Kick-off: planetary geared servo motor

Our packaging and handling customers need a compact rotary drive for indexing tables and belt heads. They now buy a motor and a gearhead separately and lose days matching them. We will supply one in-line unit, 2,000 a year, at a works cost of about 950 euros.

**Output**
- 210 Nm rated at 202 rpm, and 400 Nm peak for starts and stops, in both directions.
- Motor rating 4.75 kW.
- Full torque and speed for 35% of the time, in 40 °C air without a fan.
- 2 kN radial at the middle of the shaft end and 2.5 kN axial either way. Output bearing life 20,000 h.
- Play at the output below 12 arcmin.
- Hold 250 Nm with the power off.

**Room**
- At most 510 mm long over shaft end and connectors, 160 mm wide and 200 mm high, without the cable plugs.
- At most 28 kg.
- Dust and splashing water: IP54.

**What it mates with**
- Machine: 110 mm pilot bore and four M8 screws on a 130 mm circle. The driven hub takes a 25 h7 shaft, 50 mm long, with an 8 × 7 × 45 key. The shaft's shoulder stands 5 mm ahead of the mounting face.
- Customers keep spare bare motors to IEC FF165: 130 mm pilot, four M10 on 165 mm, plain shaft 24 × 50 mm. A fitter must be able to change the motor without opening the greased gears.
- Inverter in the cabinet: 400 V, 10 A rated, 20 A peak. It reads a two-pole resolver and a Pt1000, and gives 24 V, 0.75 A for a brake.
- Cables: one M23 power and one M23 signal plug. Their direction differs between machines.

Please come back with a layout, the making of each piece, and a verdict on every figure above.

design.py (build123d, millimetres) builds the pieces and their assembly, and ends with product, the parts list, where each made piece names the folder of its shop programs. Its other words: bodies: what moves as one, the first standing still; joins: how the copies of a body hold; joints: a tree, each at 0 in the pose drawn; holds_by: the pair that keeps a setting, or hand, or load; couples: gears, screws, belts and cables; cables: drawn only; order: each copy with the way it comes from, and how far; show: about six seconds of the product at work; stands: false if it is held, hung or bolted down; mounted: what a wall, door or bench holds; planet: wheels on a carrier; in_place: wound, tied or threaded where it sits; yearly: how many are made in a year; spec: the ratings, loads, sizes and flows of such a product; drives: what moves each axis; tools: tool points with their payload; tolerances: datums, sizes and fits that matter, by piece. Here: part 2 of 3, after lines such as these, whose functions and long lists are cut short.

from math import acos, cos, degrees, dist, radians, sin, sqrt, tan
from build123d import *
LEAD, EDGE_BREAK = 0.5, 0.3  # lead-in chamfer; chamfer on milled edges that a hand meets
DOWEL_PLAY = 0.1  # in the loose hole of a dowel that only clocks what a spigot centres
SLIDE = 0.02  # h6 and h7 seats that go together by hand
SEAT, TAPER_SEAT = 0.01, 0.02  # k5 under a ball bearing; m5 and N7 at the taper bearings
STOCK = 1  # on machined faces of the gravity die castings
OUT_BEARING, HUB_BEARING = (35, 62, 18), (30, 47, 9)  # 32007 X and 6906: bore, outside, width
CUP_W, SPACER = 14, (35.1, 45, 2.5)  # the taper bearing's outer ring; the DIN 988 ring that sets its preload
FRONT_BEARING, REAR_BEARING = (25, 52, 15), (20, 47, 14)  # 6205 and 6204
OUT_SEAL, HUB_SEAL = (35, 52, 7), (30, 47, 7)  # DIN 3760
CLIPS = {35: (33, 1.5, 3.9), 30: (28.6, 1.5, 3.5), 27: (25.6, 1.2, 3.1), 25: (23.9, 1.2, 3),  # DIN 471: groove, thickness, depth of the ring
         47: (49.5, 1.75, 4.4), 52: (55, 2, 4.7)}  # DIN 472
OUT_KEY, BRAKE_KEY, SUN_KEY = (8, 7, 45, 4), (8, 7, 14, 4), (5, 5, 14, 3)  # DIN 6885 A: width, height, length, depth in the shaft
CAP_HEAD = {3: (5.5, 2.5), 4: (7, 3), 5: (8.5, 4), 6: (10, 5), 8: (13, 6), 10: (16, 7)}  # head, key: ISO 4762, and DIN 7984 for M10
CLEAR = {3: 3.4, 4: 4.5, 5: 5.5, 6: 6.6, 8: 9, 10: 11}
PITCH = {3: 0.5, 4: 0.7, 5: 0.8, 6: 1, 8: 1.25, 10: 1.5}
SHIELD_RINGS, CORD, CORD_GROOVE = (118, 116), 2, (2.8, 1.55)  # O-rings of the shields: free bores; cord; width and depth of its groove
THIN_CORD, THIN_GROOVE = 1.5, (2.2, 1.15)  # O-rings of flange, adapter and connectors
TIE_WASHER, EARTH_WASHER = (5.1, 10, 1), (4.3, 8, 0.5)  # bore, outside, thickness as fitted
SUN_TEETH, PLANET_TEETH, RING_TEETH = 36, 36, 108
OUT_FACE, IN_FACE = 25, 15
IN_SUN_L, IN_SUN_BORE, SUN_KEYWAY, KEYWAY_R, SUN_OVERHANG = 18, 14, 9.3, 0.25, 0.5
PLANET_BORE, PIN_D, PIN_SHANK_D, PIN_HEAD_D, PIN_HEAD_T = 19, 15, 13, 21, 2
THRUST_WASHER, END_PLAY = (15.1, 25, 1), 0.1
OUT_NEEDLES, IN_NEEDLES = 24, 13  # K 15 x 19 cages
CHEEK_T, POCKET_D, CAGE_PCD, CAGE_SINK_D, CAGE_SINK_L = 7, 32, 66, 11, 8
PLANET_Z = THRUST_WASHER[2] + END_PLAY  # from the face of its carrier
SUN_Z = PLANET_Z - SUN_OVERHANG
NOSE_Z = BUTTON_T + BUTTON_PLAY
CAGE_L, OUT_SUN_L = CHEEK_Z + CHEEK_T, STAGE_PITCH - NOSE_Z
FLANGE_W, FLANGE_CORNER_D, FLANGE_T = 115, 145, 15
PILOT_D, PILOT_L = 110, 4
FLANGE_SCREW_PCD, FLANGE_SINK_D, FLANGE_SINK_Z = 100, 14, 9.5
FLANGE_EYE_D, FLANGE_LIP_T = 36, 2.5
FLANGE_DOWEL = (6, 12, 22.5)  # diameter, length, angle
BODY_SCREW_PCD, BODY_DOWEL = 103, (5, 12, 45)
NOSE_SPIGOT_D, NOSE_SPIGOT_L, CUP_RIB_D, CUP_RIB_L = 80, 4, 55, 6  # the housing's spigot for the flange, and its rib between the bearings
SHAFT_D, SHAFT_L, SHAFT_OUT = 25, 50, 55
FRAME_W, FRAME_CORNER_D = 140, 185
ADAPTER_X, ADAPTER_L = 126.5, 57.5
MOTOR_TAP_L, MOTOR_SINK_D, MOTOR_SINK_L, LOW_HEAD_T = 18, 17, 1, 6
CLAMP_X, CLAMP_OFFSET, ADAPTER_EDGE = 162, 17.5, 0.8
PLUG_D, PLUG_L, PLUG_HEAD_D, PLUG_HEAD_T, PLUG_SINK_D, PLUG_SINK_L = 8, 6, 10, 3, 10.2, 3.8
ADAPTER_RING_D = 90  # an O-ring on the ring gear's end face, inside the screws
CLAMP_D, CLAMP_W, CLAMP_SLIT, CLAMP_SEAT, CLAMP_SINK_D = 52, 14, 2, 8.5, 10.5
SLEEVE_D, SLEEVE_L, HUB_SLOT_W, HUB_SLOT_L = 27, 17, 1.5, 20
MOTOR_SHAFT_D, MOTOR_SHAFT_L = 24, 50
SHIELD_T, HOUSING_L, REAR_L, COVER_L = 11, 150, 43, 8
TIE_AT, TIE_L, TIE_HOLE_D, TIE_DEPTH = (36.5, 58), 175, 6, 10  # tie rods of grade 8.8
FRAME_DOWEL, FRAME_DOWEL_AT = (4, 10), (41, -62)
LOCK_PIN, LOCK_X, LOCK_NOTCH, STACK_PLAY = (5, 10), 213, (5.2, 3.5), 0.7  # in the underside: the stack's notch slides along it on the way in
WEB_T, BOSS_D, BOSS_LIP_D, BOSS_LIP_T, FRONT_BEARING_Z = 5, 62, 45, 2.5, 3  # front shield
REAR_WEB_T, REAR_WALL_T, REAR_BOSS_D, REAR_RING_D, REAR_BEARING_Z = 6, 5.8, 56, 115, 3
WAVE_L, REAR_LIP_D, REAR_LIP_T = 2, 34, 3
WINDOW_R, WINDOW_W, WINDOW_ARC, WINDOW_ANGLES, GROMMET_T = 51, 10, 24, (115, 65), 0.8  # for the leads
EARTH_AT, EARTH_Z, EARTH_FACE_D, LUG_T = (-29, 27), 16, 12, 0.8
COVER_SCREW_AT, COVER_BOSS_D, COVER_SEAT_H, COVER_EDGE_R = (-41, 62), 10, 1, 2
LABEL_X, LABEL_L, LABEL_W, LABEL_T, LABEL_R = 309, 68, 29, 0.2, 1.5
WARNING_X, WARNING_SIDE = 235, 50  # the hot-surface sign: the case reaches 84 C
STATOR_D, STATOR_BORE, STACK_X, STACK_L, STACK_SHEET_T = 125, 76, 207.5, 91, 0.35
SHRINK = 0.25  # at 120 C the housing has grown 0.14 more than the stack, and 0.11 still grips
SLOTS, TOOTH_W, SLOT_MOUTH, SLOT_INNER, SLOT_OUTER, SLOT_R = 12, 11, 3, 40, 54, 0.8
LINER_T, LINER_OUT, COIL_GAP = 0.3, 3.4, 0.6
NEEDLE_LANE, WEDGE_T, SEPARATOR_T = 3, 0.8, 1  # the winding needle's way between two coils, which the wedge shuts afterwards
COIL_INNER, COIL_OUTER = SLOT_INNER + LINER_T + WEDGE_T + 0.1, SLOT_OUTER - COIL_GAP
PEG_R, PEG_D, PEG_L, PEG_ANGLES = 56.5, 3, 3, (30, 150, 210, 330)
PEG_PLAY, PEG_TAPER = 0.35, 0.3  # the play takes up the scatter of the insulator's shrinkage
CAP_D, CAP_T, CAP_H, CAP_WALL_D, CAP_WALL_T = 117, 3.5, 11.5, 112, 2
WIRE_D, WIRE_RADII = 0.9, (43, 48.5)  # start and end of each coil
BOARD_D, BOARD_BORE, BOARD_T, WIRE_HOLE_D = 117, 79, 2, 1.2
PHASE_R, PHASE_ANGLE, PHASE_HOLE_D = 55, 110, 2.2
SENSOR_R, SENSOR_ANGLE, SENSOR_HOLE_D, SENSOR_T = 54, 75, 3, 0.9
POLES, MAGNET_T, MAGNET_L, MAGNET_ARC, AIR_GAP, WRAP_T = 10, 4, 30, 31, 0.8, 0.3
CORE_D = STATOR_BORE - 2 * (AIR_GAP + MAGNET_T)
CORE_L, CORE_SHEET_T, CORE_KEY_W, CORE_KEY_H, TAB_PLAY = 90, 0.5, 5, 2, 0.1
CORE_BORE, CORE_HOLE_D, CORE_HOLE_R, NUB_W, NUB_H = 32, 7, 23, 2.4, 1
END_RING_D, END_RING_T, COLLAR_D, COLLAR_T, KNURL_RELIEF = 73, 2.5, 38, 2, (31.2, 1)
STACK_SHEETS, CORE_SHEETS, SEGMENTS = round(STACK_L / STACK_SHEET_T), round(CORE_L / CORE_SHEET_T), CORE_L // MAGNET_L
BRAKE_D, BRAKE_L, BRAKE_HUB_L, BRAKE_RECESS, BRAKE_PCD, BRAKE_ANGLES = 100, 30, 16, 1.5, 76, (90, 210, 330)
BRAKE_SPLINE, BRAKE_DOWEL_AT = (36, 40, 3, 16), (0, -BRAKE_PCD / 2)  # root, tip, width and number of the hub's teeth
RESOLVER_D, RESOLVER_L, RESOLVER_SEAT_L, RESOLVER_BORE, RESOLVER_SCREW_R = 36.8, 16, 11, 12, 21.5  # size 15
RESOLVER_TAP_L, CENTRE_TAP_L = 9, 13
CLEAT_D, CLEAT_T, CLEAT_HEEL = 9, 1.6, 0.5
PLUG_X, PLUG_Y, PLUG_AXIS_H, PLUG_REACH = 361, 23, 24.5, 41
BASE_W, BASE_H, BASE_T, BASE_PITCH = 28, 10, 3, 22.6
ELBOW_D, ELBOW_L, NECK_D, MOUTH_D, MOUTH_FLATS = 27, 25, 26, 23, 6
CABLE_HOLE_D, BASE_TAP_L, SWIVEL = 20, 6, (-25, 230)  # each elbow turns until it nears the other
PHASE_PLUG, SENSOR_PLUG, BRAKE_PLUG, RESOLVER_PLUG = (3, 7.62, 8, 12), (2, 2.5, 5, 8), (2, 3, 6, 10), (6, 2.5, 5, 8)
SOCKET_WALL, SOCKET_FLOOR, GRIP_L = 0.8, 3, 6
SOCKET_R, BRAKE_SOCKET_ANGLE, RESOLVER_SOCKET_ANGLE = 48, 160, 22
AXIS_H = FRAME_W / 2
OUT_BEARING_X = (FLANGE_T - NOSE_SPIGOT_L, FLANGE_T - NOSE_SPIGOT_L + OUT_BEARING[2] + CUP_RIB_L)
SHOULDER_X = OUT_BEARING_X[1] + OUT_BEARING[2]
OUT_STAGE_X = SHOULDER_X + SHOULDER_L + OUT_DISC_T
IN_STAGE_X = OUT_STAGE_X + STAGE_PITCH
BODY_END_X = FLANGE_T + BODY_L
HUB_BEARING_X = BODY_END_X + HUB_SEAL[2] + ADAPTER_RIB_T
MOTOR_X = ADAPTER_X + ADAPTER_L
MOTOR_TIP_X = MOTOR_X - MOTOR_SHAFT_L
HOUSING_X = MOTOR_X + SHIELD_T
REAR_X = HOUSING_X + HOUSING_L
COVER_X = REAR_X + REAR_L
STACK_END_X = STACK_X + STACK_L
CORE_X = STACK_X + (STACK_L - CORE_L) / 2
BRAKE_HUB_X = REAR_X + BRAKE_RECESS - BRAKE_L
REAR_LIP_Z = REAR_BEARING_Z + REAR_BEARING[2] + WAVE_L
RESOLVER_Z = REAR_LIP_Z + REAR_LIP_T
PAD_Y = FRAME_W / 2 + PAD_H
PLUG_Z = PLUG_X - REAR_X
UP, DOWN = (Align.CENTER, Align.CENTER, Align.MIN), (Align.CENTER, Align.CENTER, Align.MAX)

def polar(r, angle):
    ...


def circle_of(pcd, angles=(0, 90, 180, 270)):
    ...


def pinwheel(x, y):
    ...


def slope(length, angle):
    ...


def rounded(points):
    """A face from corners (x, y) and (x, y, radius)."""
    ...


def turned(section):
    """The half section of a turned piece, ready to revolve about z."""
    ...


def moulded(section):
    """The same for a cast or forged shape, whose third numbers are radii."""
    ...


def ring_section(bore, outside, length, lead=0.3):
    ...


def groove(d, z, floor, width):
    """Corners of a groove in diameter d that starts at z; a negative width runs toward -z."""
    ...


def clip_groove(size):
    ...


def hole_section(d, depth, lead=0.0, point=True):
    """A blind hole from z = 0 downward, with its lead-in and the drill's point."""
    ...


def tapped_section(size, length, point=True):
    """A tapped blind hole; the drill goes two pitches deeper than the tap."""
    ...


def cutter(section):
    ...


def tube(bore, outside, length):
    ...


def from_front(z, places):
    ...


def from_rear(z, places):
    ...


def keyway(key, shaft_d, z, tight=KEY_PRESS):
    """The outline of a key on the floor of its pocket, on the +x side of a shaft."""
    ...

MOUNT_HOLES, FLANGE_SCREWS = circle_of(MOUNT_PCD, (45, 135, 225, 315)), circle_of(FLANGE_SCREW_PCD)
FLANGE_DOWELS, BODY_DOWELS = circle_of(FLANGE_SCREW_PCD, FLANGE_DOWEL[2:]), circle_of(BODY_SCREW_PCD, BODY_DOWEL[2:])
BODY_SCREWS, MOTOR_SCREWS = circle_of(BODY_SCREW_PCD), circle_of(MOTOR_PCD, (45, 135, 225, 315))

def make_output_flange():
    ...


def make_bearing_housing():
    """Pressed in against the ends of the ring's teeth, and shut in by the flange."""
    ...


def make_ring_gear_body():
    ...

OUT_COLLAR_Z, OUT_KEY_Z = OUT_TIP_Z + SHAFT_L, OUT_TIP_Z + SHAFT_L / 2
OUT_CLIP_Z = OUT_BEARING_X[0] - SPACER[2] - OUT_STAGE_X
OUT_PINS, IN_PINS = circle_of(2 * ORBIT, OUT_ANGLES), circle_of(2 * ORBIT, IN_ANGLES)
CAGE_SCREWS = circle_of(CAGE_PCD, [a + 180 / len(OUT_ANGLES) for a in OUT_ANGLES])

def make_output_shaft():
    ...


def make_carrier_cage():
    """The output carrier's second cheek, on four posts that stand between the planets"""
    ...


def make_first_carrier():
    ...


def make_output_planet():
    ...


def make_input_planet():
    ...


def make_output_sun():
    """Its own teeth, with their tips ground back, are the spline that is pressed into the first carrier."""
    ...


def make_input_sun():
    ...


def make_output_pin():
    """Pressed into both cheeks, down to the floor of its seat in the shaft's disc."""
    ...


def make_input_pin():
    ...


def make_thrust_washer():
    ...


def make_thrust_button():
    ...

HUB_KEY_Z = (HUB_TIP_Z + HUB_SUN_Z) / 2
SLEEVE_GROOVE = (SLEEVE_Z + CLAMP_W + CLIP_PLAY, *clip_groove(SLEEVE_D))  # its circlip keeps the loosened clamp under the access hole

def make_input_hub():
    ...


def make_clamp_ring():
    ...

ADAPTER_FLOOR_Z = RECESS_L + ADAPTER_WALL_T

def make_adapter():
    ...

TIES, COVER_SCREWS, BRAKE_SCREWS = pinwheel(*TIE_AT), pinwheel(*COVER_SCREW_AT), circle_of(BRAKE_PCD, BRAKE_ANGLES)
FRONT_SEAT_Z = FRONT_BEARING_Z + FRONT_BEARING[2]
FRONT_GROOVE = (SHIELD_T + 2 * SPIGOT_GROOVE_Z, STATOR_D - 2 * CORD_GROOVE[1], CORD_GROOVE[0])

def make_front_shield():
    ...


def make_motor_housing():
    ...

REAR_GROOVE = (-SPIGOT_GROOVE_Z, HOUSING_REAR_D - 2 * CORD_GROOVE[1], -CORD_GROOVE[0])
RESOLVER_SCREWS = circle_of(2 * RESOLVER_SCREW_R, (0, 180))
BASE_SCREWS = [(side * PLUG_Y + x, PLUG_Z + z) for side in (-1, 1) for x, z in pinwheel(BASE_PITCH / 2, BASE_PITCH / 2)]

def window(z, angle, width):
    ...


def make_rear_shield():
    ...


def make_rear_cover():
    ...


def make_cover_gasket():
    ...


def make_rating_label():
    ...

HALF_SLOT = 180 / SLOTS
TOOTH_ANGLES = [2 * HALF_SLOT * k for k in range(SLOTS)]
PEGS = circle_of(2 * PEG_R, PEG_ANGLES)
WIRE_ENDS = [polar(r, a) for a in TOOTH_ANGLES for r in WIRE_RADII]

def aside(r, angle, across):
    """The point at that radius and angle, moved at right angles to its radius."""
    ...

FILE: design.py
def poles(plug):
    return [(k - (plug[0] - 1) / 2) * plug[1] for k in range(plug[0])]


PHASE_PINS = [aside(PHASE_R, PHASE_ANGLE, across) for across in poles(PHASE_PLUG)]


def slot_corners(inset=0.0, mouth=STATOR_BORE / 2 - 1, radius=SLOT_R):
    """A slot about +x, between two teeth with parallel sides; its mouth reaches in to x = mouth."""
    c, s = cos(radians(HALF_SLOT)), sin(radians(HALF_SLOT))
    beside = lambda along, across: aside(along, -HALF_SLOT, across)
    inner, outer, side = SLOT_INNER + inset, SLOT_OUTER - inset, TOOTH_W / 2 + inset
    half = [(mouth, -SLOT_MOUTH / 2), beside(inner, (inner * s - SLOT_MOUTH / 2) / c), (*beside(inner, side), radius), (*beside(outer, side), radius)]
    return [*half, (outer / c, 0), *[(p[0], -p[1], *p[2:]) for p in half[::-1]]]


def make_stator_lamination():
    with BuildPart() as lamination:
        with BuildSketch():
            Circle((STATOR_D + SHRINK) / 2)
            Circle(STATOR_BORE / 2, mode=Mode.SUBTRACT)
            with PolarLocations(0, SLOTS, start_angle=HALF_SLOT):
                add(rounded(slot_corners()), mode=Mode.SUBTRACT)
            with Locations(*PEGS):
                Circle(PEG_D / 2, mode=Mode.SUBTRACT)
            with Locations((0, -STATOR_D / 2)):
                RectangleRounded(LOCK_NOTCH[0], 2 * LOCK_NOTCH[1], LEAD, mode=Mode.SUBTRACT)
        extrude(amount=STACK_SHEET_T)
    return lamination.part


def make_slot_liner():
    with BuildPart() as liner:
        with BuildSketch():
            add(rounded(slot_corners(0.02)))
            add(rounded(slot_corners(0.02 + LINER_T, radius=SLOT_R - LINER_T)), mode=Mode.SUBTRACT)
        extrude(amount=STACK_L + 2 * LINER_OUT)
    return liner.part


def make_slot_wedge():
    """Its wings lie on the liner under both tooth tips and shut the mouth; its blade stands between the two coils."""
    c, s = cos(radians(HALF_SLOT)), sin(radians(HALF_SLOT))
    low, high, tip = SLOT_INNER + LINER_T + 0.04, SLOT_INNER + LINER_T + WEDGE_T, TOOTH_W / 2 + SLOT_R + 0.1
    tongue, blade = SLOT_MOUTH / 2 - 0.1, SEPARATOR_T / 2
    half = [(SLOT_INNER - 0.5, -tongue), ((low - tongue * s) / c, -tongue), aside(low, -HALF_SLOT, tip), aside(high, -HALF_SLOT, tip),
            ((high - blade * s) / c, -blade), ((SLOT_OUTER - LINER_T - 0.1 - blade * s) / c, -blade)]
    with BuildPart() as wedge:
        with BuildSketch():
            Polygon(*half, *[(x, -y) for x, y in half[::-1]], align=None)
        extrude(amount=STACK_L + 2 * LINER_OUT)
    return wedge.part


def make_end_insulator():
    with BuildPart() as cap:
        with BuildSketch():
            Circle(CAP_D / 2)
            Circle(STATOR_BORE / 2 + 0.4, mode=Mode.SUBTRACT)
            with PolarLocations(0, SLOTS, start_angle=HALF_SLOT):
                add(rounded(slot_corners()), mode=Mode.SUBTRACT)
        extrude(amount=CAP_T)
        outside = CAP_WALL_D + 2 * CAP_WALL_T
        revolve(moulded([(CAP_WALL_D, CAP_T), (outside, CAP_T), (outside - 0.3, CAP_H), (CAP_WALL_D + 0.3, CAP_H)]), Axis.Z)
        with BuildSketch(Plane.XY.offset(CAP_T)):  # a cheek on each tooth keeps its coil out of the bore
            with PolarLocations(SLOT_INNER - 0.8, SLOTS):
                Rectangle(1.4, TOOTH_W + 5)
            with PolarLocations(COIL_INNER - 1, SLOTS):  # and leaves the wedge its room
                Rectangle(1.8, TOOTH_W - 1)
        extrude(amount=CAP_H - CAP_T, taper=1)
        with Locations(*from_front(0, PEGS)):
            Cone((PEG_D - PEG_PLAY) / 2, (PEG_D - PEG_PLAY - PEG_TAPER) / 2, PEG_L, align=UP)
    return cap.part


def make_coil():
    """52 turns round the tooth on +x, which fill 60% of this room, with both wire ends standing up at the rear."""
    side, length = TOOTH_W / 2 + LINER_T + 0.05, STACK_L + 2 * CAP_T
    with BuildPart() as coil:
        for radius in (COIL_INNER, COIL_OUTER):
            build = slope(radius, HALF_SLOT) - NEEDLE_LANE / 2 / cos(radians(HALF_SLOT)) - side
            with BuildSketch(Plane.YZ.offset(radius)):
                with Locations((0, STACK_L / 2)):
                    RectangleRounded(2 * (side + build), length + 2 * build, build)
        loft()
        with Locations((0, 0, STACK_L / 2)):
            Box(STATOR_D, 2 * side, length, mode=Mode.SUBTRACT)
        with Locations(*[(r, 0, STACK_L + CAP_T + 1) for r in WIRE_RADII]):
            Cylinder(WIRE_D / 2, CAP_H + BOARD_T - CAP_T, align=UP)
    return coil.part


def make_ring_board():
    with BuildPart() as board:
        with BuildSketch():
            Circle(BOARD_D / 2)
            Circle(BOARD_BORE / 2, mode=Mode.SUBTRACT)
            with Locations(*WIRE_ENDS):
                Circle(WIRE_HOLE_D / 2, mode=Mode.SUBTRACT)
            with Locations(*PHASE_PINS):
                Circle(PHASE_HOLE_D / 2, mode=Mode.SUBTRACT)
            with Locations(polar(SENSOR_R, SENSOR_ANGLE)):
                Circle(SENSOR_HOLE_D / 2, mode=Mode.SUBTRACT)
        extrude(amount=BOARD_T)
    return board.part


def make_temperature_sensor():
    with BuildPart() as sensor:
        Box(3, SENSOR_T, 16, align=DOWN)
    return sensor.part


# ======== Rotor; the shaft has its origin at its front end
FRONT_SEAT = (MOTOR_SHAFT_L + FRONT_BEARING_Z, MOTOR_SHAFT_L + FRONT_SEAT_Z)
CORE_SEAT = (CORE_X - END_RING_T - MOTOR_TIP_X, CORE_X + CORE_L + END_RING_T + LEAD - MOTOR_TIP_X)
BRAKE_SEAT = (BRAKE_HUB_X - MOTOR_TIP_X, BRAKE_HUB_X + BRAKE_HUB_L - MOTOR_TIP_X)
REAR_SEAT = (REAR_X + REAR_BEARING_Z - MOTOR_TIP_X, REAR_X + REAR_BEARING_Z + REAR_BEARING[2] + 1 - MOTOR_TIP_X)
RESOLVER_SEAT = (REAR_X + RESOLVER_Z - MOTOR_TIP_X, REAR_X + RESOLVER_Z + RESOLVER_L - LEAD - MOTOR_TIP_X)
SHAFT_GROOVE = clip_groove(FRONT_BEARING[0])
STUB_D, FRONT_JOURNAL_D = MOTOR_SHAFT_D - SEAT, FRONT_BEARING[0] + SEAT
KNURL_D = CORE_BORE + 0.08  # a straight knurl, drawn plain at its crests
BRAKE_JOURNAL_D, REAR_JOURNAL_D, RESOLVER_JOURNAL_D = FRONT_BEARING[0] - SLIDE, REAR_BEARING[0] + SEAT, RESOLVER_BORE - SLIDE
MOTOR_SHAFT = [(0, 0), (STUB_D, 0, 1), (STUB_D, MOTOR_SHAFT_L - LEAD), (FRONT_JOURNAL_D, MOTOR_SHAFT_L),
               *groove(FRONT_JOURNAL_D, FRONT_SEAT[0] - SHAFT_GROOVE[1], *SHAFT_GROOVE), (FRONT_JOURNAL_D, FRONT_SEAT[1]),
               (CORE_BORE - 1, FRONT_SEAT[1]), (CORE_BORE - 1, CORE_SEAT[0] - COLLAR_T), (COLLAR_D, CORE_SEAT[0] - COLLAR_T, 0.3),
               (COLLAR_D, CORE_SEAT[0]), *groove(KNURL_D, CORE_SEAT[0], *KNURL_RELIEF)[1:], (KNURL_D, CORE_SEAT[1], LEAD),
               (CORE_BORE - 2, CORE_SEAT[1]), (CORE_BORE - 2, BRAKE_SEAT[0]), (BRAKE_JOURNAL_D, BRAKE_SEAT[0]),
               *groove(BRAKE_JOURNAL_D, BRAKE_SEAT[1], *SHAFT_GROOVE), (BRAKE_JOURNAL_D, REAR_SEAT[0], 0.3), (REAR_JOURNAL_D, REAR_SEAT[0]),
               (REAR_JOURNAL_D, REAR_SEAT[1], LEAD), (RESOLVER_BORE + 4, REAR_SEAT[1]), (RESOLVER_BORE + 4, RESOLVER_SEAT[0]),
               (RESOLVER_JOURNAL_D, RESOLVER_SEAT[0]), (RESOLVER_JOURNAL_D, RESOLVER_SEAT[1], LEAD), (0, RESOLVER_SEAT[1])]
CORE_HOLES = circle_of(2 * CORE_HOLE_R, range(0, 360, 720 // POLES))
CORE_WAY = (CORE_SEAT[0] + 0.3, BRAKE_SEAT[0] + CORE_KEY_W)  # the keyway for the core's tab is open to the rear
CORE_KEY = (CORE_KEY_W, 2 * CORE_KEY_H, CORE_WAY[1] - CORE_WAY[0], CORE_KEY_H)
TAB_W, TAB_R = CORE_KEY_W - TAB_PLAY, CORE_BORE / 2 - CORE_KEY_H + 2 * TAB_PLAY


def make_motor_shaft():
    with BuildPart() as shaft:
        revolve(turned(MOTOR_SHAFT), Axis.Z)
        extrude(keyway(BRAKE_KEY, FRONT_BEARING[0], sum(BRAKE_SEAT) / 2), BRAKE_KEY[1], mode=Mode.SUBTRACT)
        extrude(keyway(CORE_KEY, CORE_BORE, sum(CORE_WAY) / 2), CORE_KEY[1], mode=Mode.SUBTRACT)
        with Locations((0, 0, RESOLVER_SEAT[1])):
            add(cutter(tapped_section(5, CENTRE_TAP_L)), mode=Mode.SUBTRACT)
    return shaft.part


def make_rotor_lamination():
    with BuildPart() as lamination:
        with BuildSketch():
            Circle(CORE_D / 2)
            with PolarLocations(CORE_D / 2, POLES, start_angle=180 / POLES):  # nubs space the magnets
                Rectangle(2 * NUB_H, NUB_W)
            Circle(CORE_BORE / 2, mode=Mode.SUBTRACT)
            with Locations((TAB_R, 0)):  # the tab clocks the pack on the shaft
                Rectangle(2 * CORE_KEY_H, TAB_W, align=(Align.MIN, Align.CENTER))
            with Locations(*CORE_HOLES):
                Circle(CORE_HOLE_D / 2, mode=Mode.SUBTRACT)
        extrude(amount=CORE_SHEET_T)
    return lamination.part


def make_balancing_ring():
    with BuildPart() as ring:
        Cylinder(END_RING_D / 2, END_RING_T, align=UP)
        Hole(CORE_BORE / 2)
    return ring.part


def make_magnet():
    with BuildPart() as magnet:
        section = [(CORE_D + 0.06, 0.05), (CORE_D + 2 * MAGNET_T, 0.05), (CORE_D + 2 * MAGNET_T, MAGNET_L - 0.05), (CORE_D + 0.06, MAGNET_L - 0.05)]
        revolve(turned(section).rotate(Axis.Z, -MAGNET_ARC / 2), Axis.Z, MAGNET_ARC)
    return magnet.part


# ======== Bought parts
def bearing_rings(size):
    """A sealed deep-groove bearing: its inner ring with the balls, and its outer ring with the seals."""
    bore, outside, width = size
    path, ball = (bore + outside) / 2, min(0.29 * (outside - bore), 0.6 * width)
    low, high, edge = path - 0.6 * ball, path + 0.62 * ball, 0.8 if width > 10 else LEAD
    with BuildPart() as inner:
        revolve(turned([(bore, 0, edge), (low, 0), (low, width), (bore, width, edge)]), Axis.Z)
        with Locations((0, 0, width / 2)):
            with PolarLocations(path / 2, round(1.8 * path / ball)):
                Sphere(ball / 2, rotation=(0, 90, 0))
    with BuildPart() as outer:
        revolve(turned([(high, 0), (outside, 0, edge), (outside, width, edge), (high, width), (high, width - 0.4), (low + 0.2, width - 0.4),
                        (low + 0.2, width - 1.2), (high, width - 1.2), (high, 1.2), (low + 0.2, 1.2), (low + 0.2, 0.4), (high, 0.4)]), Axis.Z)
        with Locations((0, 0, width / 2)):
            Torus(path / 2, ball / 2 + 0.1, mode=Mode.SUBTRACT)
    return inner.part, outer.part


def taper_rings():
    """The output bearing: its cone with the rollers, the broad face at z = 0, and its cup."""
    bore, outside, width = OUT_BEARING
    with BuildPart() as cone:
        revolve(turned([(bore, 0, 1), (47, 0), (47, 3), (44.6, 3), (39.2, 15), (41, 15), (41, width), (bore, width, LEAD)]), Axis.Z)
        with PolarLocations(25.3, 20):
            with Locations(Location((0, 0, 3.6), (0, -14.5, 0))):
                Cone(3.3, 2.9, 12, align=UP)
    with BuildPart() as cup:
        revolve(turned([(57.5, width - CUP_W), (outside, width - CUP_W, LEAD), (outside, width, 1), (49.1, width)]), Axis.Z)
    return cone.part, cup.part


def needle_cage(length):
    with BuildPart() as cage:
        revolve(turned(ring_section(PIN_D + 0.8, PLANET_BORE - 0.8, length)), Axis.Z)
        with Locations((0, 0, 1.2)):
            with PolarLocations((PIN_D + PLANET_BORE) / 4, 16):
                Cylinder((PLANET_BORE - PIN_D) / 4 - 0.01, length - 2.4, align=UP)
    return cage.part


def lip_seal(size):
    """Its closed side lies at z = 0."""
    bore, outside, width = size
    with BuildPart() as seal:
        revolve(turned([(bore + 1, 0), (outside, 0, 0.6), (outside, width, 0.6), (outside - 3, width), (outside - 3, 1.5), (bore + 4, 1.5),
                        (bore + 5, width - 1.5), (bore + 1.5, width - 1), (bore - 0.2, width - 2.2), (bore + 2, width - 4)]), Axis.Z)
    return seal.part


def circlip(size):
    floor, thickness, depth = CLIPS[size]
    way = 1 if floor < size else -1
    with BuildPart() as clip:
        with BuildSketch():
            Circle(max(floor / 2, floor / 2 + way * depth))
            Circle(min(floor / 2, floor / 2 + way * depth), mode=Mode.SUBTRACT)
            eyes = circle_of(floor + way * (depth + 2), (90 - degrees(8 / floor), 90 + degrees(8 / floor)))
            with Locations(*eyes):
                Circle(depth / 2 + 0.3)
                Circle(1, mode=Mode.SUBTRACT)
            Rectangle(2.4, size, align=(Align.CENTER, Align.MIN), mode=Mode.SUBTRACT)
        extrude(amount=thickness)
    return clip.part


def parallel_key(key):
    with BuildPart() as bar:
        extrude(keyway(key, 2 * key[3], 0, tight=0), key[1])
    return bar.part


def cap_screw(size, length, head_t=None):
    (head_d, key), head_t = CAP_HEAD[size], head_t or size
    with BuildPart() as screw:
        revolve(turned([(0, -length), (size, -length, min(0.12 * size, 0.6)), (size, 0), (head_d, 0), (head_d, head_t, 0.1 * size), (0, head_t)]), Axis.Z)
        with BuildSketch(Plane.XY.offset(head_t)):
            RegularPolygon(key / 2, 6, major_radius=False)
        extrude(amount=-0.55 * head_t, mode=Mode.SUBTRACT)
    return screw.part


def make_base_screw():
    """ISO 7380 M3 x 8"""
    with BuildPart() as screw:
        revolve(turned([(0, -8), (3, -8, 0.36), (3, 0), (5.7, 0), (5.7, 0.25), (5.2, 0.66), (3.9, 1.3), (2.5, 1.65), (0, 1.65)]), Axis.Z)
        with BuildSketch(Plane.XY.offset(1.65)):
            RegularPolygon(1, 6, major_radius=False)
        extrude(amount=-1.1, mode=Mode.SUBTRACT)
    return screw.part


def make_tie_rod():
    with BuildPart() as rod:
        revolve(turned([(0, -TIE_L), (5, -TIE_L, 0.6), (5, 0), (0, 0)]), Axis.Z)
    return rod.part


def make_tie_nut():
    """ISO 4032 M5"""
    with BuildPart() as nut:
        with BuildSketch():
            RegularPolygon(4, 6, major_radius=False)
        extrude(amount=4.7)
        revolve(turned([(5, 0), (9.3, 0, 0.6), (9.3, 4.7, 0.6), (5, 4.7)]), Axis.Z, mode=Mode.INTERSECT)
    return nut.part


def make_access_plug():
    with BuildPart() as plug:
        revolve(turned([(0, -PLUG_L), (PLUG_D, -PLUG_L, 0.6), (PLUG_D, 0), (PLUG_HEAD_D, 0), (PLUG_HEAD_D, PLUG_HEAD_T, 0.3), (0, PLUG_HEAD_T)]), Axis.Z)
        with BuildSketch(Plane.XY.offset(PLUG_HEAD_T)):
            RegularPolygon(2.5, 6, major_radius=False)
        extrude(amount=-4, mode=Mode.SUBTRACT)
    return plug.part


def dowel_pin(dowel):
    d, length = dowel[:2]
    with BuildPart() as pin:
        revolve(turned([(0, 0), (d, 0, 0.1 * d), (d, length, 0.1 * d), (0, length)]), Axis.Z)
    return pin.part


def o_ring(bore, cord):
    with BuildPart() as ring:
        Torus((bore + cord) / 2, cord / 2)
    return ring.part


def stretched_ring(bore, floor):
    """A shield's O-ring of that bore, as it sits on the floor of its groove."""
    return o_ring(floor, CORD * sqrt((bore + CORD) / (floor + CORD)))


def make_wave_spring():
    """Three waves with a gap, drawn 0.2 taller than the room in which it presses."""
    with BuildPart() as spring:
        for angle in range(5, 360, 10):
            height = (WAVE_L - 0.3) / 2 * cos(radians(3 * (angle - 65)))
            with BuildSketch(Plane((*polar(21.3, angle), WAVE_L / 2 + height), x_dir=(*polar(1, angle), 0), z_dir=(*polar(1, angle + 90), 0))):
                Rectangle(3.2, 0.5)
        loft()
    return spring.part


def make_brake_body():
    """Coil body, springs, armature and cover plate; z = 0 is its mounting face."""
    with BuildPart() as brake:
        revolve(turned([(42, 0), (BRAKE_D, 0, LEAD), (BRAKE_D, -17), (42, -17)]), Axis.Z)
        for z, thickness in ((-21.3, 4), (-BRAKE_L + 0.5, 3)):
            with Locations((0, 0, z)):
                add(tube(46, BRAKE_D - 1, thickness))
        with Locations((0, 0, -17)):
            with PolarLocations(45, 3, start_angle=30):
                Cylinder(3.5, BRAKE_L - 17, align=DOWN)
            with PolarLocations(28, 6):
                Cylinder(3, 1, align=DOWN)
        with Locations(*BRAKE_SCREWS):
            add(cutter(tapped_section(5, 10)), mode=Mode.SUBTRACT)
        with Locations(BRAKE_DOWEL_AT):
            add(cutter(hole_section(FRAME_DOWEL[0] + DOWEL_PLAY, FRAME_DOWEL[1] / 2 + 1, LEAD)), mode=Mode.SUBTRACT)
    return brake.part


def brake_spline(play=0.0):
    root, tip, width, teeth = BRAKE_SPLINE
    with BuildSketch(mode=Mode.PRIVATE) as face:
        with PolarLocations(tip / 2, teeth):
            Rectangle(2 * (tip - root), width + play)
        Circle(tip / 2 + play, mode=Mode.INTERSECT)
        Circle(root / 2 + play)
    return face.sketch


def make_brake_hub():
    with BuildPart() as hub:
        extrude(brake_spline(), BRAKE_HUB_L, dir=(0, 0, 1))
        tip = BRAKE_SPLINE[1] + 0.2
        revolve(turned([(FRONT_BEARING[0], 0, LEAD), (tip, 0, LEAD), (tip, BRAKE_HUB_L, 2.5), (FRONT_BEARING[0], BRAKE_HUB_L, 0.2)]), Axis.Z, mode=Mode.INTERSECT)
        Box(FRONT_BEARING[0] / 2 + 3.3, BRAKE_KEY[0], BRAKE_HUB_L, align=(Align.MIN, Align.CENTER, Align.MIN), mode=Mode.SUBTRACT)
    return hub.part


def make_brake_disc():
    """The friction disc, which stays in the brake and slides on the hub's teeth."""
    with BuildPart() as disc:
        revolve(turned([(0, 2), (44, 2), (44, 4.5), (60, 4.5), (60, 3.6), (80, 3.6), (80, 8.6), (60, 8.6), (60, 7.7), (44, 7.7), (44, 11), (0, 11)]), Axis.Z)
        extrude(brake_spline(0.06), BRAKE_HUB_L, dir=(0, 0, 1), mode=Mode.SUBTRACT)
    return disc.part


def plug_nose(plug, play):
    """The section in which plug and socket meet; one corner is cut off as the key."""
    x, y = plug[2] / 2 - SOCKET_WALL - play, plug[0] * plug[1] / 2 - play
    return Plane.XY.offset(SOCKET_FLOOR) * rounded([(x, -y), (x, y), (1.2 - x, y), (-x, y - 1.2), (-x, -y)])


def inner_socket(plug, solder_pins=False):
    """It stands on z = 0, its poles along y and the window for the plug's latch toward +x."""
    count, pitch, thickness, height = plug
    with BuildPart() as socket:
        Box(thickness, count * pitch + 2 * SOCKET_WALL, height, align=UP)
        extrude(plug_nose(plug, 0), height, dir=(0, 0, 1), mode=Mode.SUBTRACT)
        with Locations((thickness / 2, 0, height - 1.5)):
            Box(thickness, 2.4, 2, align=DOWN, mode=Mode.SUBTRACT)
        if solder_pins:
            with Locations(*[(0, y) for y in poles(plug)]):
                Cylinder(PHASE_HOLE_D / 2 - 0.1, BOARD_T, align=DOWN)
    return socket.part


def inner_plug(plug):
    """As it sits in its socket."""
    count, pitch, thickness, height = plug
    side = thickness / 2 - SOCKET_WALL
    with BuildPart() as body:
        extrude(plug_nose(plug, 0.02), height - SOCKET_FLOOR, dir=(0, 0, 1))
        with Locations((0, 0, height)):
            Box(thickness, count * pitch + 2 * SOCKET_WALL, GRIP_L, align=UP)
        with BuildSketch(Plane.XZ):  # the latch's barb
            Polygon((side - 0.1, height - 3.3), (side + 0.4, height - 1.55), (side - 0.1, height - 1.55), align=None)
        extrude(amount=1, both=True)
    return body.part


def make_resolver_stator():
    with BuildPart() as stator:
        revolve(turned([(22, 0), (RESOLVER_D, 0, LEAD), (RESOLVER_D, RESOLVER_SEAT_L), (32, RESOLVER_SEAT_L), (32, RESOLVER_L, LEAD), (22, RESOLVER_L)]), Axis.Z)
    return stator.part


def make_resolver_rotor():
    with BuildPart() as rotor:
        revolve(turned(ring_section(RESOLVER_BORE, 21.2, RESOLVER_L, LEAD)), Axis.Z)
    return rotor.part


def make_resolver_cleat():
    """Its heel, toward +x, stands on the shield, so that the screw draws its toe onto the resolver."""
    with BuildPart() as cleat:
        with Locations((0, 0, -CLEAT_HEEL)):
            Cylinder(CLEAT_D / 2, CLEAT_HEEL + CLEAT_T, align=UP)
        with Locations((-CLEAT_D / 4, 0, 0)):
            Box(CLEAT_D, 2 * CLEAT_D, CLEAT_T, align=DOWN, mode=Mode.SUBTRACT)
        Hole(CLEAR[3] / 2)
    return cleat.part


def make_lead_grommet():
    """Lines a window of the rear shield, 0.1 tight, from the brake's face to beyond the web."""
    ends = [(z, WINDOW_W + 0.1 - (z + STOCK) / (REAR_WEB_T + STOCK)) for z in (BRAKE_RECESS + 0.1, REAR_WEB_T + 1)]
    with BuildPart() as grommet:
        loft([window(z, 0, width) for z, width in ends])
        loft([window(z, 0, width - 2 * GROMMET_T) for z, width in ends], mode=Mode.SUBTRACT)
    return grommet.part


def make_warning_label():
    """A triangle that carries the hot-surface sign."""
    with BuildPart() as label:
        with BuildSketch():
            add(rounded([(*polar(WARNING_SIDE / sqrt(3), a), LABEL_R) for a in (90, 210, 330)]))
        extrude(amount=LABEL_T)
    return label.part


def make_earth_lug():
    with BuildPart() as lug:
        with BuildSketch():
            Circle(4)
            Rectangle(4, 13, align=(Align.CENTER, Align.MIN))
            Circle(2.15, mode=Mode.SUBTRACT)
        extrude(amount=LUG_T)
        with Locations(Location((0, 6.5, 2.2), (-90, 0, 0))):
            Cylinder(2.2, 7.5, align=UP)
    return lug.part


def make_connector_base():
    """z = 0 lies on the pad; the wires are crimped into the carrier that reaches down into the shield."""
    with BuildPart() as base:
        with BuildSketch():
            RectangleRounded(BASE_W, BASE_W, 2.5)
        extrude(amount=BASE_H)
        Cone(BASE_W / 2 + 9, NECK_D / 2, BASE_H, align=UP, mode=Mode.INTERSECT)
        with Locations(*from_rear(BASE_H, pinwheel(BASE_PITCH / 2, BASE_PITCH / 2))):
            CounterBoreHole(1.6, 3.1, BASE_H - BASE_T)
        revolve(turned([(0, 0), (CABLE_HOLE_D - 0.2, 0), (CABLE_HOLE_D - 0.2, -2, LEAD), (0, -2)]), Axis.Z)
        revolve(turned([(21.4, 0), (21.4 + 2 * THIN_GROOVE[0], 0), (21.4 + 2 * THIN_GROOVE[0], THIN_GROOVE[1]), (21.4, THIN_GROOVE[1])]), Axis.Z, mode=Mode.SUBTRACT)
        with Locations((0, 0, BASE_T)):
            Cylinder(10, BASE_H, align=UP, mode=Mode.SUBTRACT)
    return base.part


def connector_elbow(pins):
    """The swivelling elbow, its M23 x 1 mouth toward +x; pins: (across, up, diameter) of its contacts."""
    barrel = Plane((0, 0, PLUG_AXIS_H), x_dir=(0, 0, 1), z_dir=(1, 0, 0))
    with BuildPart() as elbow:
        with Locations(barrel):
            add(cutter([(0, -ELBOW_D), (ELBOW_D, -ELBOW_D), (ELBOW_D, ELBOW_L - 5), (MOUTH_D + 1, ELBOW_L), (MOUTH_D - 1, ELBOW_L), (MOUTH_D - 1, ELBOW_L + 1),
                        (MOUTH_D, ELBOW_L + 1.5), (MOUTH_D, PLUG_REACH, 0.8), (MOUTH_D - 3, PLUG_REACH), (MOUTH_D - 3, ELBOW_L + 3), (0, ELBOW_L + 3)]))
        with BuildSketch():  # seen from above, its back is round
            with Locations((PLUG_REACH, 0)):
                SlotCenterToCenter(2 * PLUG_REACH, NECK_D)
        extrude(amount=2 * PLUG_AXIS_H, mode=Mode.INTERSECT)
        split(bisect_by=Plane((-ELBOW_D / 2 + 2, 0, PLUG_AXIS_H + ELBOW_D / 2 - 1), z_dir=(1, 0, -1)))
        revolve(turned([(0, BASE_T + 0.1), (19.95, BASE_T + 0.1, LEAD), (19.95, BASE_H), (NECK_D - 0.1, BASE_H, 0.3), (NECK_D - 0.1, BASE_H + 1.2),
                        (NECK_D - 0.7, BASE_H + 1.8), (NECK_D - 0.7, PLUG_AXIS_H), (0, PLUG_AXIS_H)]), Axis.Z)
        with BuildSketch(barrel.offset(ELBOW_L + 2)):  # flats break the thread for a quick-lock nut
            with PolarLocations(MOUTH_D / 2 + 0.5, MOUTH_FLATS):
                Rectangle(2, MOUTH_D / 3)
        extrude(amount=PLUG_REACH - ELBOW_L, mode=Mode.SUBTRACT)
        with BuildSketch(barrel.offset(ELBOW_L + 3)):
            for across, up, d in pins:
                with Locations((up, across)):
                    Circle(d / 2)
            with Locations((MOUTH_D / 2 - 1.8, 0)):  # the key that the plug's slot finds
                Rectangle(1.6, 2)
        extrude(amount=10)
    return elbow.part


def make_power_elbow():
    return connector_elbow([(*polar(5.5, a), 2) for a in (180, 240, 300, 0)] + [(*polar(6, a), 1) for a in (40, 72, 108, 140)])


def make_signal_elbow():
    return connector_elbow([(*polar(6.5, 40 * k + 30), 1) for k in range(9)] + [(*polar(2.5, 120 * k + 90), 1) for k in range(3)])


# ======== Places
def at(x, place=(0, 0), turn=0, flip=False):
    """A piece at station x, at that place in the cross-section, turned about its axis; flipped, its z points to the front."""
    return Location(Plane((x, 0, AXIS_H), x_dir=(0, 1, 0), z_dir=(1, 0, 0))) * Location((*place, 0), (0, 0, turn)) * Rotation(180 * flip, 0, 0)


def keyed(x, key, shaft_d):
    return at(x, (shaft_d / 2 - key[3], 0))


def point(x, place=(0, 0)):
    return [x, place[0], AXIS_H + place[1]]


def radial(x, r, angle):
    return at(x, polar(r, angle), angle)


STAGES = ((OUT_STAGE_X, OUT_FACE, OUT_PINS), (IN_STAGE_X, IN_FACE, IN_PINS))
PLUGS = [(PLUG_X, side * PLUG_Y, AXIS_H + PAD_Y) for side in (-1, 1)]
BOARD_X = STACK_END_X + CAP_H
RESOLVER_X = REAR_X + RESOLVER_Z
WEB_X = REAR_X + REAR_WEB_T
SENSOR_X, SENSOR_AT = STACK_END_X + CAP_T, aside(SENSOR_R - 2, SENSOR_ANGLE, (SENSOR_T - NEEDLE_LANE) / 2 + 0.02)
PHASE_SOCKET, SENSOR_SOCKET = (BOARD_X + BOARD_T, PHASE_R, PHASE_ANGLE), (BOARD_X + BOARD_T, SENSOR_R, SENSOR_ANGLE)

BRAKE_SOCKET, RESOLVER_SOCKET = (WEB_X, SOCKET_R, BRAKE_SOCKET_ANGLE), (WEB_X, SOCKET_R, RESOLVER_SOCKET_ANGLE)

if __name__ == "__main__":
    out_inner, out_outer = taper_rings()
    back_to_back = (at(OUT_BEARING_X[0]), at(SHOULDER_X, flip=True))
    hub_inner, hub_outer = bearing_rings(HUB_BEARING)
    front_inner, front_outer = bearing_rings(FRONT_BEARING)
    rear_inner, rear_outer = bearing_rings(REAR_BEARING)
    out_planet, in_planet, out_pin, in_pin = make_output_planet(), make_input_planet(), make_output_pin(), make_input_pin()
    out_cage, in_cage, thrust, button = needle_cage(OUT_NEEDLES), needle_cage(IN_NEEDLES), make_thrust_washer(), make_thrust_button()
    stator_sheet, rotor_sheet, magnet, end_ring = make_stator_lamination(), make_rotor_lamination(), make_magnet(), make_balancing_ring()
    insulator, liner, wedge, coil = make_end_insulator(), make_slot_liner(), make_slot_wedge(), make_coil()
    base, base_ring, base_screw = make_connector_base(), o_ring(22, THIN_CORD), make_base_screw()
    m8x20, m6x35, m10x25 = cap_screw(8, 20), cap_screw(6, 35), cap_screw(10, 25, LOW_HEAD_T)
    tie_rod, tie_nut, tie_washer = make_tie_rod(), make_tie_nut(), tube(*TIE_WASHER)
    m5x12, m5x18, m3x8, cleat = cap_screw(5, 12), cap_screw(5, 18), cap_screw(3, 8), make_resolver_cleat()
    shaft_clip, frame_dowel, grommet = circlip(25), dowel_pin(FRAME_DOWEL), make_lead_grommet()
    planet_turn = 180 / PLANET_TEETH
    assembly = Compound(children=[
        at(0) * make_output_flange(),  # Output flange-1
        at(FLANGE_T) * make_ring_gear_body(),  # Ring gear body-1
        *[at(FLANGE_SINK_Z, p, flip=True) * m8x20 for p in FLANGE_SCREWS],  # Flange screw
        at(FLANGE_T - FLANGE_DOWEL[1] / 2, FLANGE_DOWELS[0]) * dowel_pin(FLANGE_DOWEL),  # Flange dowel-1
        at(FLANGE_T - THIN_GROOVE[1] / 2) * o_ring(NOSE_SPIGOT_D, THIN_CORD),  # Flange O-ring-1
        at(FLANGE_LIP_T - PILOT_L) * lip_seal(OUT_SEAL),  # Output seal-1
        at(FLANGE_T) * make_bearing_housing(),  # Bearing housing-1
        *[place * out_inner for place in back_to_back],  # Output bearing inner ring
        *[place * out_outer for place in back_to_back],  # Output bearing outer ring
        at(OUT_BEARING_X[0] - SPACER[2]) * tube(*SPACER),  # Bearing spacer-1
        at(OUT_STAGE_X + OUT_CLIP_Z - CLIPS[35][1]) * circlip(35),  # Output circlip-1
        at(OUT_STAGE_X) * make_output_shaft(),  # Output shaft-1
        keyed(OUT_STAGE_X + OUT_KEY_Z, OUT_KEY, SHAFT_D) * parallel_key(OUT_KEY),  # Output key-1
        *[at(OUT_STAGE_X, p) * out_pin for p in OUT_PINS],  # Output pin
        *[at(OUT_STAGE_X + PLANET_Z, p, planet_turn) * out_planet for p in OUT_PINS],  # Output planet
        *[at(OUT_STAGE_X + PLANET_Z + (OUT_FACE - OUT_NEEDLES) / 2, p) * out_cage for p in OUT_PINS],  # Output needle cage
        at(OUT_STAGE_X) * make_carrier_cage(),  # Carrier cage-1
        *[at(OUT_STAGE_X + CAGE_L - CAGE_SINK_L, p) * m6x35 for p in CAGE_SCREWS],  # Cage screw
        at(OUT_STAGE_X + NOSE_Z) * make_output_sun(),  # Output sun-1
        at(IN_STAGE_X) * make_first_carrier(),  # First carrier-1
        *[at(IN_STAGE_X, p) * in_pin for p in IN_PINS],  # Input pin
        *[at(IN_STAGE_X + PLANET_Z, p, planet_turn) * in_planet for p in IN_PINS],  # Input planet
        *[at(IN_STAGE_X + PLANET_Z + (IN_FACE - IN_NEEDLES) / 2, p) * in_cage for p in IN_PINS],  # Input needle cage
        *[at(x + z, p) * thrust for x, face, pins in STAGES for z in (0, face + PLANET_Z + END_PLAY) for p in pins],  # Thrust washer
        *[at(x) * button for x, *_ in STAGES],  # Thrust button
        at(IN_STAGE_X + SUN_Z) * make_input_sun(),  # Input sun-1
        keyed(HUB_BEARING_X + HUB_KEY_Z, SUN_KEY, IN_SUN_BORE) * parallel_key(SUN_KEY),  # Sun key-1
        at(HUB_BEARING_X) * make_input_hub(),  # Input hub-1
        at(HUB_BEARING_X) * hub_inner,  # Hub bearing inner ring-1
        at(HUB_BEARING_X) * hub_outer,  # Hub bearing outer ring-1
        at(HUB_BEARING_X - CLIPS[30][1]) * circlip(30),  # Hub circlip-1
        at(HUB_BEARING_X + HUB_BEARING[2]) * circlip(47),  # Adapter circlip-1
        at(BODY_END_X + HUB_SEAL[2], flip=True) * lip_seal(HUB_SEAL),  # Hub seal-1
        at(CLAMP_X - CLAMP_W / 2) * make_clamp_ring(),  # Clamp ring-1
        Location(point(CLAMP_X, (-CLAMP_SEAT, CLAMP_OFFSET)), (90, 0, 0)) * cap_screw(6, 20),  # Clamp screw-1
        at(HUB_BEARING_X + SLEEVE_GROOVE[0]) * circlip(SLEEVE_D),  # Clamp circlip-1
        at(ADAPTER_X) * make_adapter(),  # Adapter-1
        at(BODY_END_X + THIN_GROOVE[1] / 2) * o_ring(ADAPTER_RING_D, THIN_CORD),  # Adapter O-ring-1
        at(BODY_END_X - BODY_DOWEL[1] / 2, BODY_DOWELS[0]) * dowel_pin(BODY_DOWEL),  # Adapter dowel-1
        *[at(ADAPTER_X + ADAPTER_FLOOR_Z, p) * m6x35 for p in BODY_SCREWS],  # Adapter screw
        Location(point(CLAMP_X, (PLUG_SINK_L - FRAME_W / 2, CLAMP_OFFSET)), (90, 0, 0)) * make_access_plug(),  # Access plug-1
        *[at(HOUSING_X - MOTOR_SINK_L, p) * m10x25 for p in MOTOR_SCREWS],  # Motor screw
        at(MOTOR_X) * make_front_shield(),  # Front shield-1
        at(MOTOR_X + FRONT_GROOVE[0] + FRONT_GROOVE[2] / 2) * stretched_ring(SHIELD_RINGS[0], FRONT_GROOVE[1]),  # Front O-ring-1
        at(MOTOR_X + FRONT_BEARING_Z) * front_inner,  # Front bearing inner ring-1
        at(MOTOR_X + FRONT_BEARING_Z) * front_outer,  # Front bearing outer ring-1
        at(MOTOR_X + FRONT_BEARING_Z - CLIPS[52][1]) * circlip(52),  # Shield circlip-1
        *[at(x) * shaft_clip for x in (MOTOR_X + FRONT_BEARING_Z - CLIPS[25][1], BRAKE_HUB_X + BRAKE_HUB_L)],  # Shaft circlip
        at(HOUSING_X) * make_motor_housing(),  # Motor housing-1
        *[at(x - FRAME_DOWEL[1] / 2, FRAME_DOWEL_AT) * frame_dowel for x in (HOUSING_X, REAR_X)],  # Housing dowel
        Location((LOCK_X, 0, 0)) * dowel_pin(LOCK_PIN),  # Stator pin-1
        Location((LABEL_X, 0, FRAME_W)) * make_rating_label(),  # Rating label-1
        Location((WARNING_X, 0, FRAME_W)) * make_warning_label(),  # Warning label-1
        *[at(STACK_X + k * STACK_SHEET_T) * stator_sheet for k in range(STACK_SHEETS)],  # Stator lamination
        *[at(STACK_X - LINER_OUT, turn=a + HALF_SLOT) * liner for a in TOOTH_ANGLES],  # Slot liner
        *[place * insulator for place in (at(STACK_X, flip=True), at(STACK_END_X))],  # End insulator
        *[at(STACK_X, turn=a) * coil for a in TOOTH_ANGLES],  # Coil
        *[at(STACK_X - LINER_OUT, turn=a + HALF_SLOT) * wedge for a in TOOTH_ANGLES],  # Slot wedge
        at(SENSOR_X, SENSOR_AT, SENSOR_ANGLE) * make_temperature_sensor(),  # Temperature sensor-1
        at(BOARD_X) * make_ring_board(),  # Ring board-1
        radial(*PHASE_SOCKET) * inner_socket(PHASE_PLUG, solder_pins=True),  # Phase socket-1
        radial(*PHASE_SOCKET) * inner_plug(PHASE_PLUG),  # Phase plug-1
        radial(*SENSOR_SOCKET) * inner_socket(SENSOR_PLUG),  # Sensor socket-1
        radial(*SENSOR_SOCKET) * inner_plug(SENSOR_PLUG),  # Sensor plug-1
        at(MOTOR_TIP_X) * make_motor_shaft(),  # Motor shaft-1
        *[at(CORE_X + k * CORE_SHEET_T) * rotor_sheet for k in range(CORE_SHEETS)],  # Rotor lamination
        *[at(x) * end_ring for x in (CORE_X - END_RING_T, CORE_X + CORE_L)],  # Balancing ring
        *[at(CORE_X + j * MAGNET_L, turn=360 / POLES * k) * magnet for j in range(SEGMENTS) for k in range(POLES)],  # Magnet
        at(CORE_X) * tube(CORE_D + 2 * MAGNET_T + 0.04, CORE_D + 2 * (MAGNET_T + WRAP_T), CORE_L),  # Rotor wrap-1
        keyed(BRAKE_HUB_X + BRAKE_HUB_L / 2, BRAKE_KEY, FRONT_BEARING[0]) * parallel_key(BRAKE_KEY),  # Brake key-1
        at(BRAKE_HUB_X) * make_brake_hub(),  # Brake hub-1
        at(BRAKE_HUB_X) * make_brake_disc(),  # Brake disc-1
        at(REAR_X + BRAKE_RECESS) * make_brake_body(),  # Brake body-1
        at(REAR_X + BRAKE_RECESS - FRAME_DOWEL[1] / 2, BRAKE_DOWEL_AT) * frame_dowel,  # Brake dowel-1
        *[at(WEB_X, p) * m5x12 for p in BRAKE_SCREWS],  # Brake screw
        radial(*BRAKE_SOCKET) * inner_socket(BRAKE_PLUG),  # Brake socket-1
        radial(*BRAKE_SOCKET) * inner_plug(BRAKE_PLUG),  # Brake plug-1
        at(REAR_X + REAR_BEARING_Z) * rear_inner,  # Rear bearing inner ring-1
        at(REAR_X + REAR_BEARING_Z) * rear_outer,  # Rear bearing outer ring-1
        at(REAR_X + REAR_LIP_Z - WAVE_L) * make_wave_spring(),  # Wave spring-1
        at(REAR_X) * make_rear_shield(),  # Rear shield-1
        at(REAR_X + REAR_GROOVE[0] + REAR_GROOVE[2] / 2) * stretched_ring(SHIELD_RINGS[1], REAR_GROOVE[1]),  # Rear O-ring-1
        *[at(HOUSING_X - TIE_DEPTH + TIE_L, p) * tie_rod for p in TIES],  # Tie rod
        *[at(WEB_X, p) * tie_washer for p in TIES],  # Tie sealing washer
        *[at(WEB_X + TIE_WASHER[2], p) * tie_nut for p in TIES],  # Tie nut
        at(RESOLVER_X) * make_resolver_stator(),  # Resolver stator-1
        at(RESOLVER_X) * make_resolver_rotor(),  # Resolver rotor-1
        at(RESOLVER_X + RESOLVER_L) * tube(5.3, 15, 1.2),  # Centre washer-1
        at(RESOLVER_X + RESOLVER_L + 1.2) * m5x12,  # Centre screw-1
        *[at(RESOLVER_X + RESOLVER_SEAT_L, p, 180 * k) * cleat for k, p in enumerate(RESOLVER_SCREWS)],  # Resolver cleat
        *[at(RESOLVER_X + RESOLVER_SEAT_L + CLEAT_T, p) * m3x8 for p in RESOLVER_SCREWS],  # Resolver screw
        radial(*RESOLVER_SOCKET) * inner_socket(RESOLVER_PLUG),  # Resolver socket-1
        radial(*RESOLVER_SOCKET) * inner_plug(RESOLVER_PLUG),  # Resolver plug-1
        at(REAR_X + EARTH_Z, EARTH_AT) * make_earth_lug(),  # Earth lug-1
        at(REAR_X + EARTH_Z + LUG_T, EARTH_AT) * tube(*EARTH_WASHER),  # Earth washer-1
        at(REAR_X + EARTH_Z + LUG_T + EARTH_WASHER[2], EARTH_AT) * cap_screw(4, 8),  # Earth screw-1
        *[at(REAR_X, turn=a) * grommet for a in WINDOW_ANGLES],  # Lead grommet
        Location(PLUGS[0]) * base,  # Power connector base-1
        Location(PLUGS[0]) * make_power_elbow(),  # Power connector elbow-1
        Location(PLUGS[1]) * base,  # Signal connector base-1
        Location(PLUGS[1]) * make_signal_elbow(),  # Signal connector elbow-1
        *[Location((x, y, z + THIN_GROOVE[1] / 2)) * base_ring for x, y, z in PLUGS],  # Connector O-ring
        *[Location(point(REAR_X + z, (y, PAD_Y + BASE_T))) * base_screw for y, z in BASE_SCREWS],  # Connector screw
        at(COVER_X) * make_cover_gasket(),  # Cover gasket-1
        at(COVER_X) * make_rear_cover(),  # Rear cover-1
        *[at(COVER_X + COVER_L + COVER_SEAT_H, p) * m5x18 for p in COVER_SCREWS],  # Cover screw
    ])


# ======== Product
def copies(name, count, first=1):
    return [f"{name}-{k}" for k in range(first, first + count)]


def made(name, material, finish, **more):
    return {name: {"folder": name.lower().replace(" ", "_"), "material": material, "finish": finish, **more}}


def bought(name, sold_as, finish="steel", **more):
    return {name: {"bought": sold_as, "finish": finish, **more}}


def bearing(name, number, grams):
    sold_as = f"deep groove ball bearing {number}-2RS2 C3, 150 C"  # the hot-running kind, with FKM seals and polyurea grease
    return bought(f"{name} inner ring", sold_as, grams=round(0.45 * grams)) | bought(f"{name} outer ring", sold_as, grams=round(0.55 * grams))


def seal(name, sold_as, **more):
    return bought(name, sold_as, "black rubber", material="rubber FKM", **more)


def plug_pair(name, plug, rating, grams):
    kind = f"{plug[0]} poles at {plug[1]} mm, {rating}, 150 C"
    return {key: piece for part in ("socket", "plug")
            for key, piece in bought(f"{name} {part}", f"keyed latching {part}, {kind}", "white plastic", material="PA46 V0", grams=grams).items()}


def thread(size, start, end, male=False):
    return {"male": male, "d": size, "pitch": PITCH[size], "from": list(start), "to": list(end)}


def put(names, way, travel):
    return {"put": [names] if isinstance(names, str) else names, "from": list(way), "travel": travel}


def rings(name, k=1):
    return [f"{name} inner ring-{k}", f"{name} outer ring-{k}"]


def output_planet_steps():
    """Each pin is pressed into the shaft's disc and takes washer, needles, planet and washer; then the cage goes over them."""
    count = len(OUT_PINS)
    stack = [copies("Output pin", count), copies("Thrust washer", count), copies("Output needle cage", count), copies("Output planet", count),
             copies("Thrust washer", count, count + 1), ["Carrier cage-1"], copies("Cage screw", count)]
    return [put(names, REAR, 45) for names in stack]


def input_planet_steps():
    """Each pin takes washer, needles, planet and washer from its shank, and is then pressed into the carrier."""
    steps = []
    for k in range(1, len(IN_PINS) + 1):
        washer = 2 * len(OUT_PINS) + k
        steps += [{"group": f"Input planet {k}", "steps": [
            {"put": [f"Input pin-{k}"]}, put(f"Thrust washer-{washer + len(IN_PINS)}", FRONT, 45), put(f"Input needle cage-{k}", FRONT, 45),
            put(f"Input planet-{k}", FRONT, 45), put(f"Thrust washer-{washer}", FRONT, 20)]}, put(f"@Input planet {k}", REAR, 20)]
    return steps


def connector_steps():
    """Each connector goes on as one unit. Its front screws drop in past the neck; the rear ones are slipped in under the barrel,
    and are driven with the elbow swung half a turn."""
    steps = [put(copies("Connector O-ring", 2), TOP, 5), *[put([f"{kind} connector base-1", f"{kind} connector elbow-1"], TOP, 10) for kind in ("Power", "Signal")]]
    for name, (y, z) in zip(copies("Connector screw", len(BASE_SCREWS)), BASE_SCREWS):
        outward = 6 if y > (PLUG_Y if y > 0 else -PLUG_Y) else -6
        steps.append(put(name, TOP, 45) if z < PLUG_Z else {"put": [name], "path": [[0, 0, 8.3], [6, outward, 0], [0, 0, 40]]})
    return steps


def hinge(name, on, x, place=(0, 0)):
    return {"name": name, "type": "hinge", "on": on, "moves": name, "at": point(x, place), "axis": list(REAR)}


def wire(d, colour, *points):
    """points: (station, place in the cross-section, direction)"""
    return {"d": d, "finish": f"{colour} plastic", "through": [["frame", point(x, place), list(way)] for x, place, way in points]}


def contact(side, along, across):
    """Where a wire comes up into the connector on that side."""
    return PLUG_X + along, (side * PLUG_Y + across, PAD_Y - 2), TOP


def plug_end(socket, plug, across, way):
    x, r, angle = socket
    return x + plug[3] + GRIP_L, aside(r, angle, across), way


def socket_foot(socket, plug, outward):
    """Where a wire leaves the upper end of a socket on the rear shield's web."""
    x, r, angle = socket
    up = 1 if cos(radians(angle)) > 0 else -1
    return x + SOCKET_FLOOR / 2, aside(r + outward, angle, up * (plug[0] * plug[1] / 2 + SOCKET_WALL)), (0, *polar(up, angle + 90))


def service_loop(place):
    """From the stator's side through a window, and round a loop that lets the rear end be drawn back 60 to reach the plugs."""
    y = place[0]
    return [(REAR_X, place, REAR), (WEB_X + 2, place, REAR), (LOOP_X, (y, LOOP_Y - LOOP_R), REAR), (LOOP_X + LOOP_R, (y, LOOP_Y), TOP), (LOOP_X, (y, LOOP_Y + LOOP_R), FRONT)]


FRONT, REAR, TOP, BOTTOM, NEAR, FAR = (-1, 0, 0), (1, 0, 0), (0, 0, 1), (0, 0, -1), (0, -1, 0), (0, 1, 0)
PAINT, BLACK = "#b9bec2 paint", "blackened steel"
GEAR_STEEL, SHAFT_STEEL = "case-hardening steel 16MnCr5", "alloy steel 42CrMo4"
TAPER = "tapered roller bearing 32007 X, 35x62x18"
POWER = "M23 angled swivel connector, power, 8 poles, 630 V 30 A, with friction ring"
SIGNAL = "M23 angled swivel connector, signal, 12 poles, with friction ring"
BRAKE, RESOLVER = "spring-applied holding brake 20 Nm, 24 V 18 W", "frameless resolver size 15, 2 poles, 7 V 5 kHz"
STATOR, CORE = copies("Stator lamination", STACK_SHEETS), copies("Rotor lamination", CORE_SHEETS)
COILS, MAGNETS = copies("Coil", SLOTS), copies("Magnet", POLES * SEGMENTS)
PLANETS = [(stage, k, x + PLANET_Z + face / 2, pin, carrier) for stage, (x, face, pins), carrier in zip(("Output", "Input"), STAGES, ("output", "first carrier"))
           for k, pin in enumerate(pins, 1)]
OUT_PLANETS, IN_PLANETS = len(OUT_PINS), len(IN_PINS)
PLANET_RATIO = -RING_TEETH / PLANET_TEETH  # against its carrier
LEAD_R, LOOP_X, LOOP_Y, LOOP_R = 52.5, 378, 47, 11  # the leads' radius in the windows; middle and radius of their loop

product = {
    "name": "Planetary geared servo motor",
    "yearly": 2000,
    "pieces": {
        **made("Output flange", "aluminium 6061-T6", "aluminium"),
        **made("Ring gear body", SHAFT_STEEL, "zinc steel"),
        **made("Output shaft", SHAFT_STEEL, "steel"),
        **made("First carrier", SHAFT_STEEL, "steel"),
        **made("Carrier cage", SHAFT_STEEL, "steel"),
        **made("Bearing housing", "steel C45", "steel"),
        **made("Thrust washer", "spring steel", "steel"),
        **made("Output planet", GEAR_STEEL, "steel"),
        **made("Input planet", GEAR_STEEL, "steel"),
        **made("Output sun", GEAR_STEEL, "steel"),
        **made("Input sun", GEAR_STEEL, "steel"),
        **made("Output pin", "bearing steel 100Cr6", "steel"),
        **made("Input pin", "bearing steel 100Cr6", "steel"),
        **made("Thrust button", "phosphor bronze", "bronze"),
        **made("Input hub", SHAFT_STEEL, "steel"),
        **made("Clamp ring", "steel C45", BLACK, threads=[thread(6, (CLAMP_SLIT / 2, CLAMP_OFFSET, CLAMP_W / 2), (15, CLAMP_OFFSET, CLAMP_W / 2))]),
        **made("Adapter", "aluminium 6061-T6", PAINT),
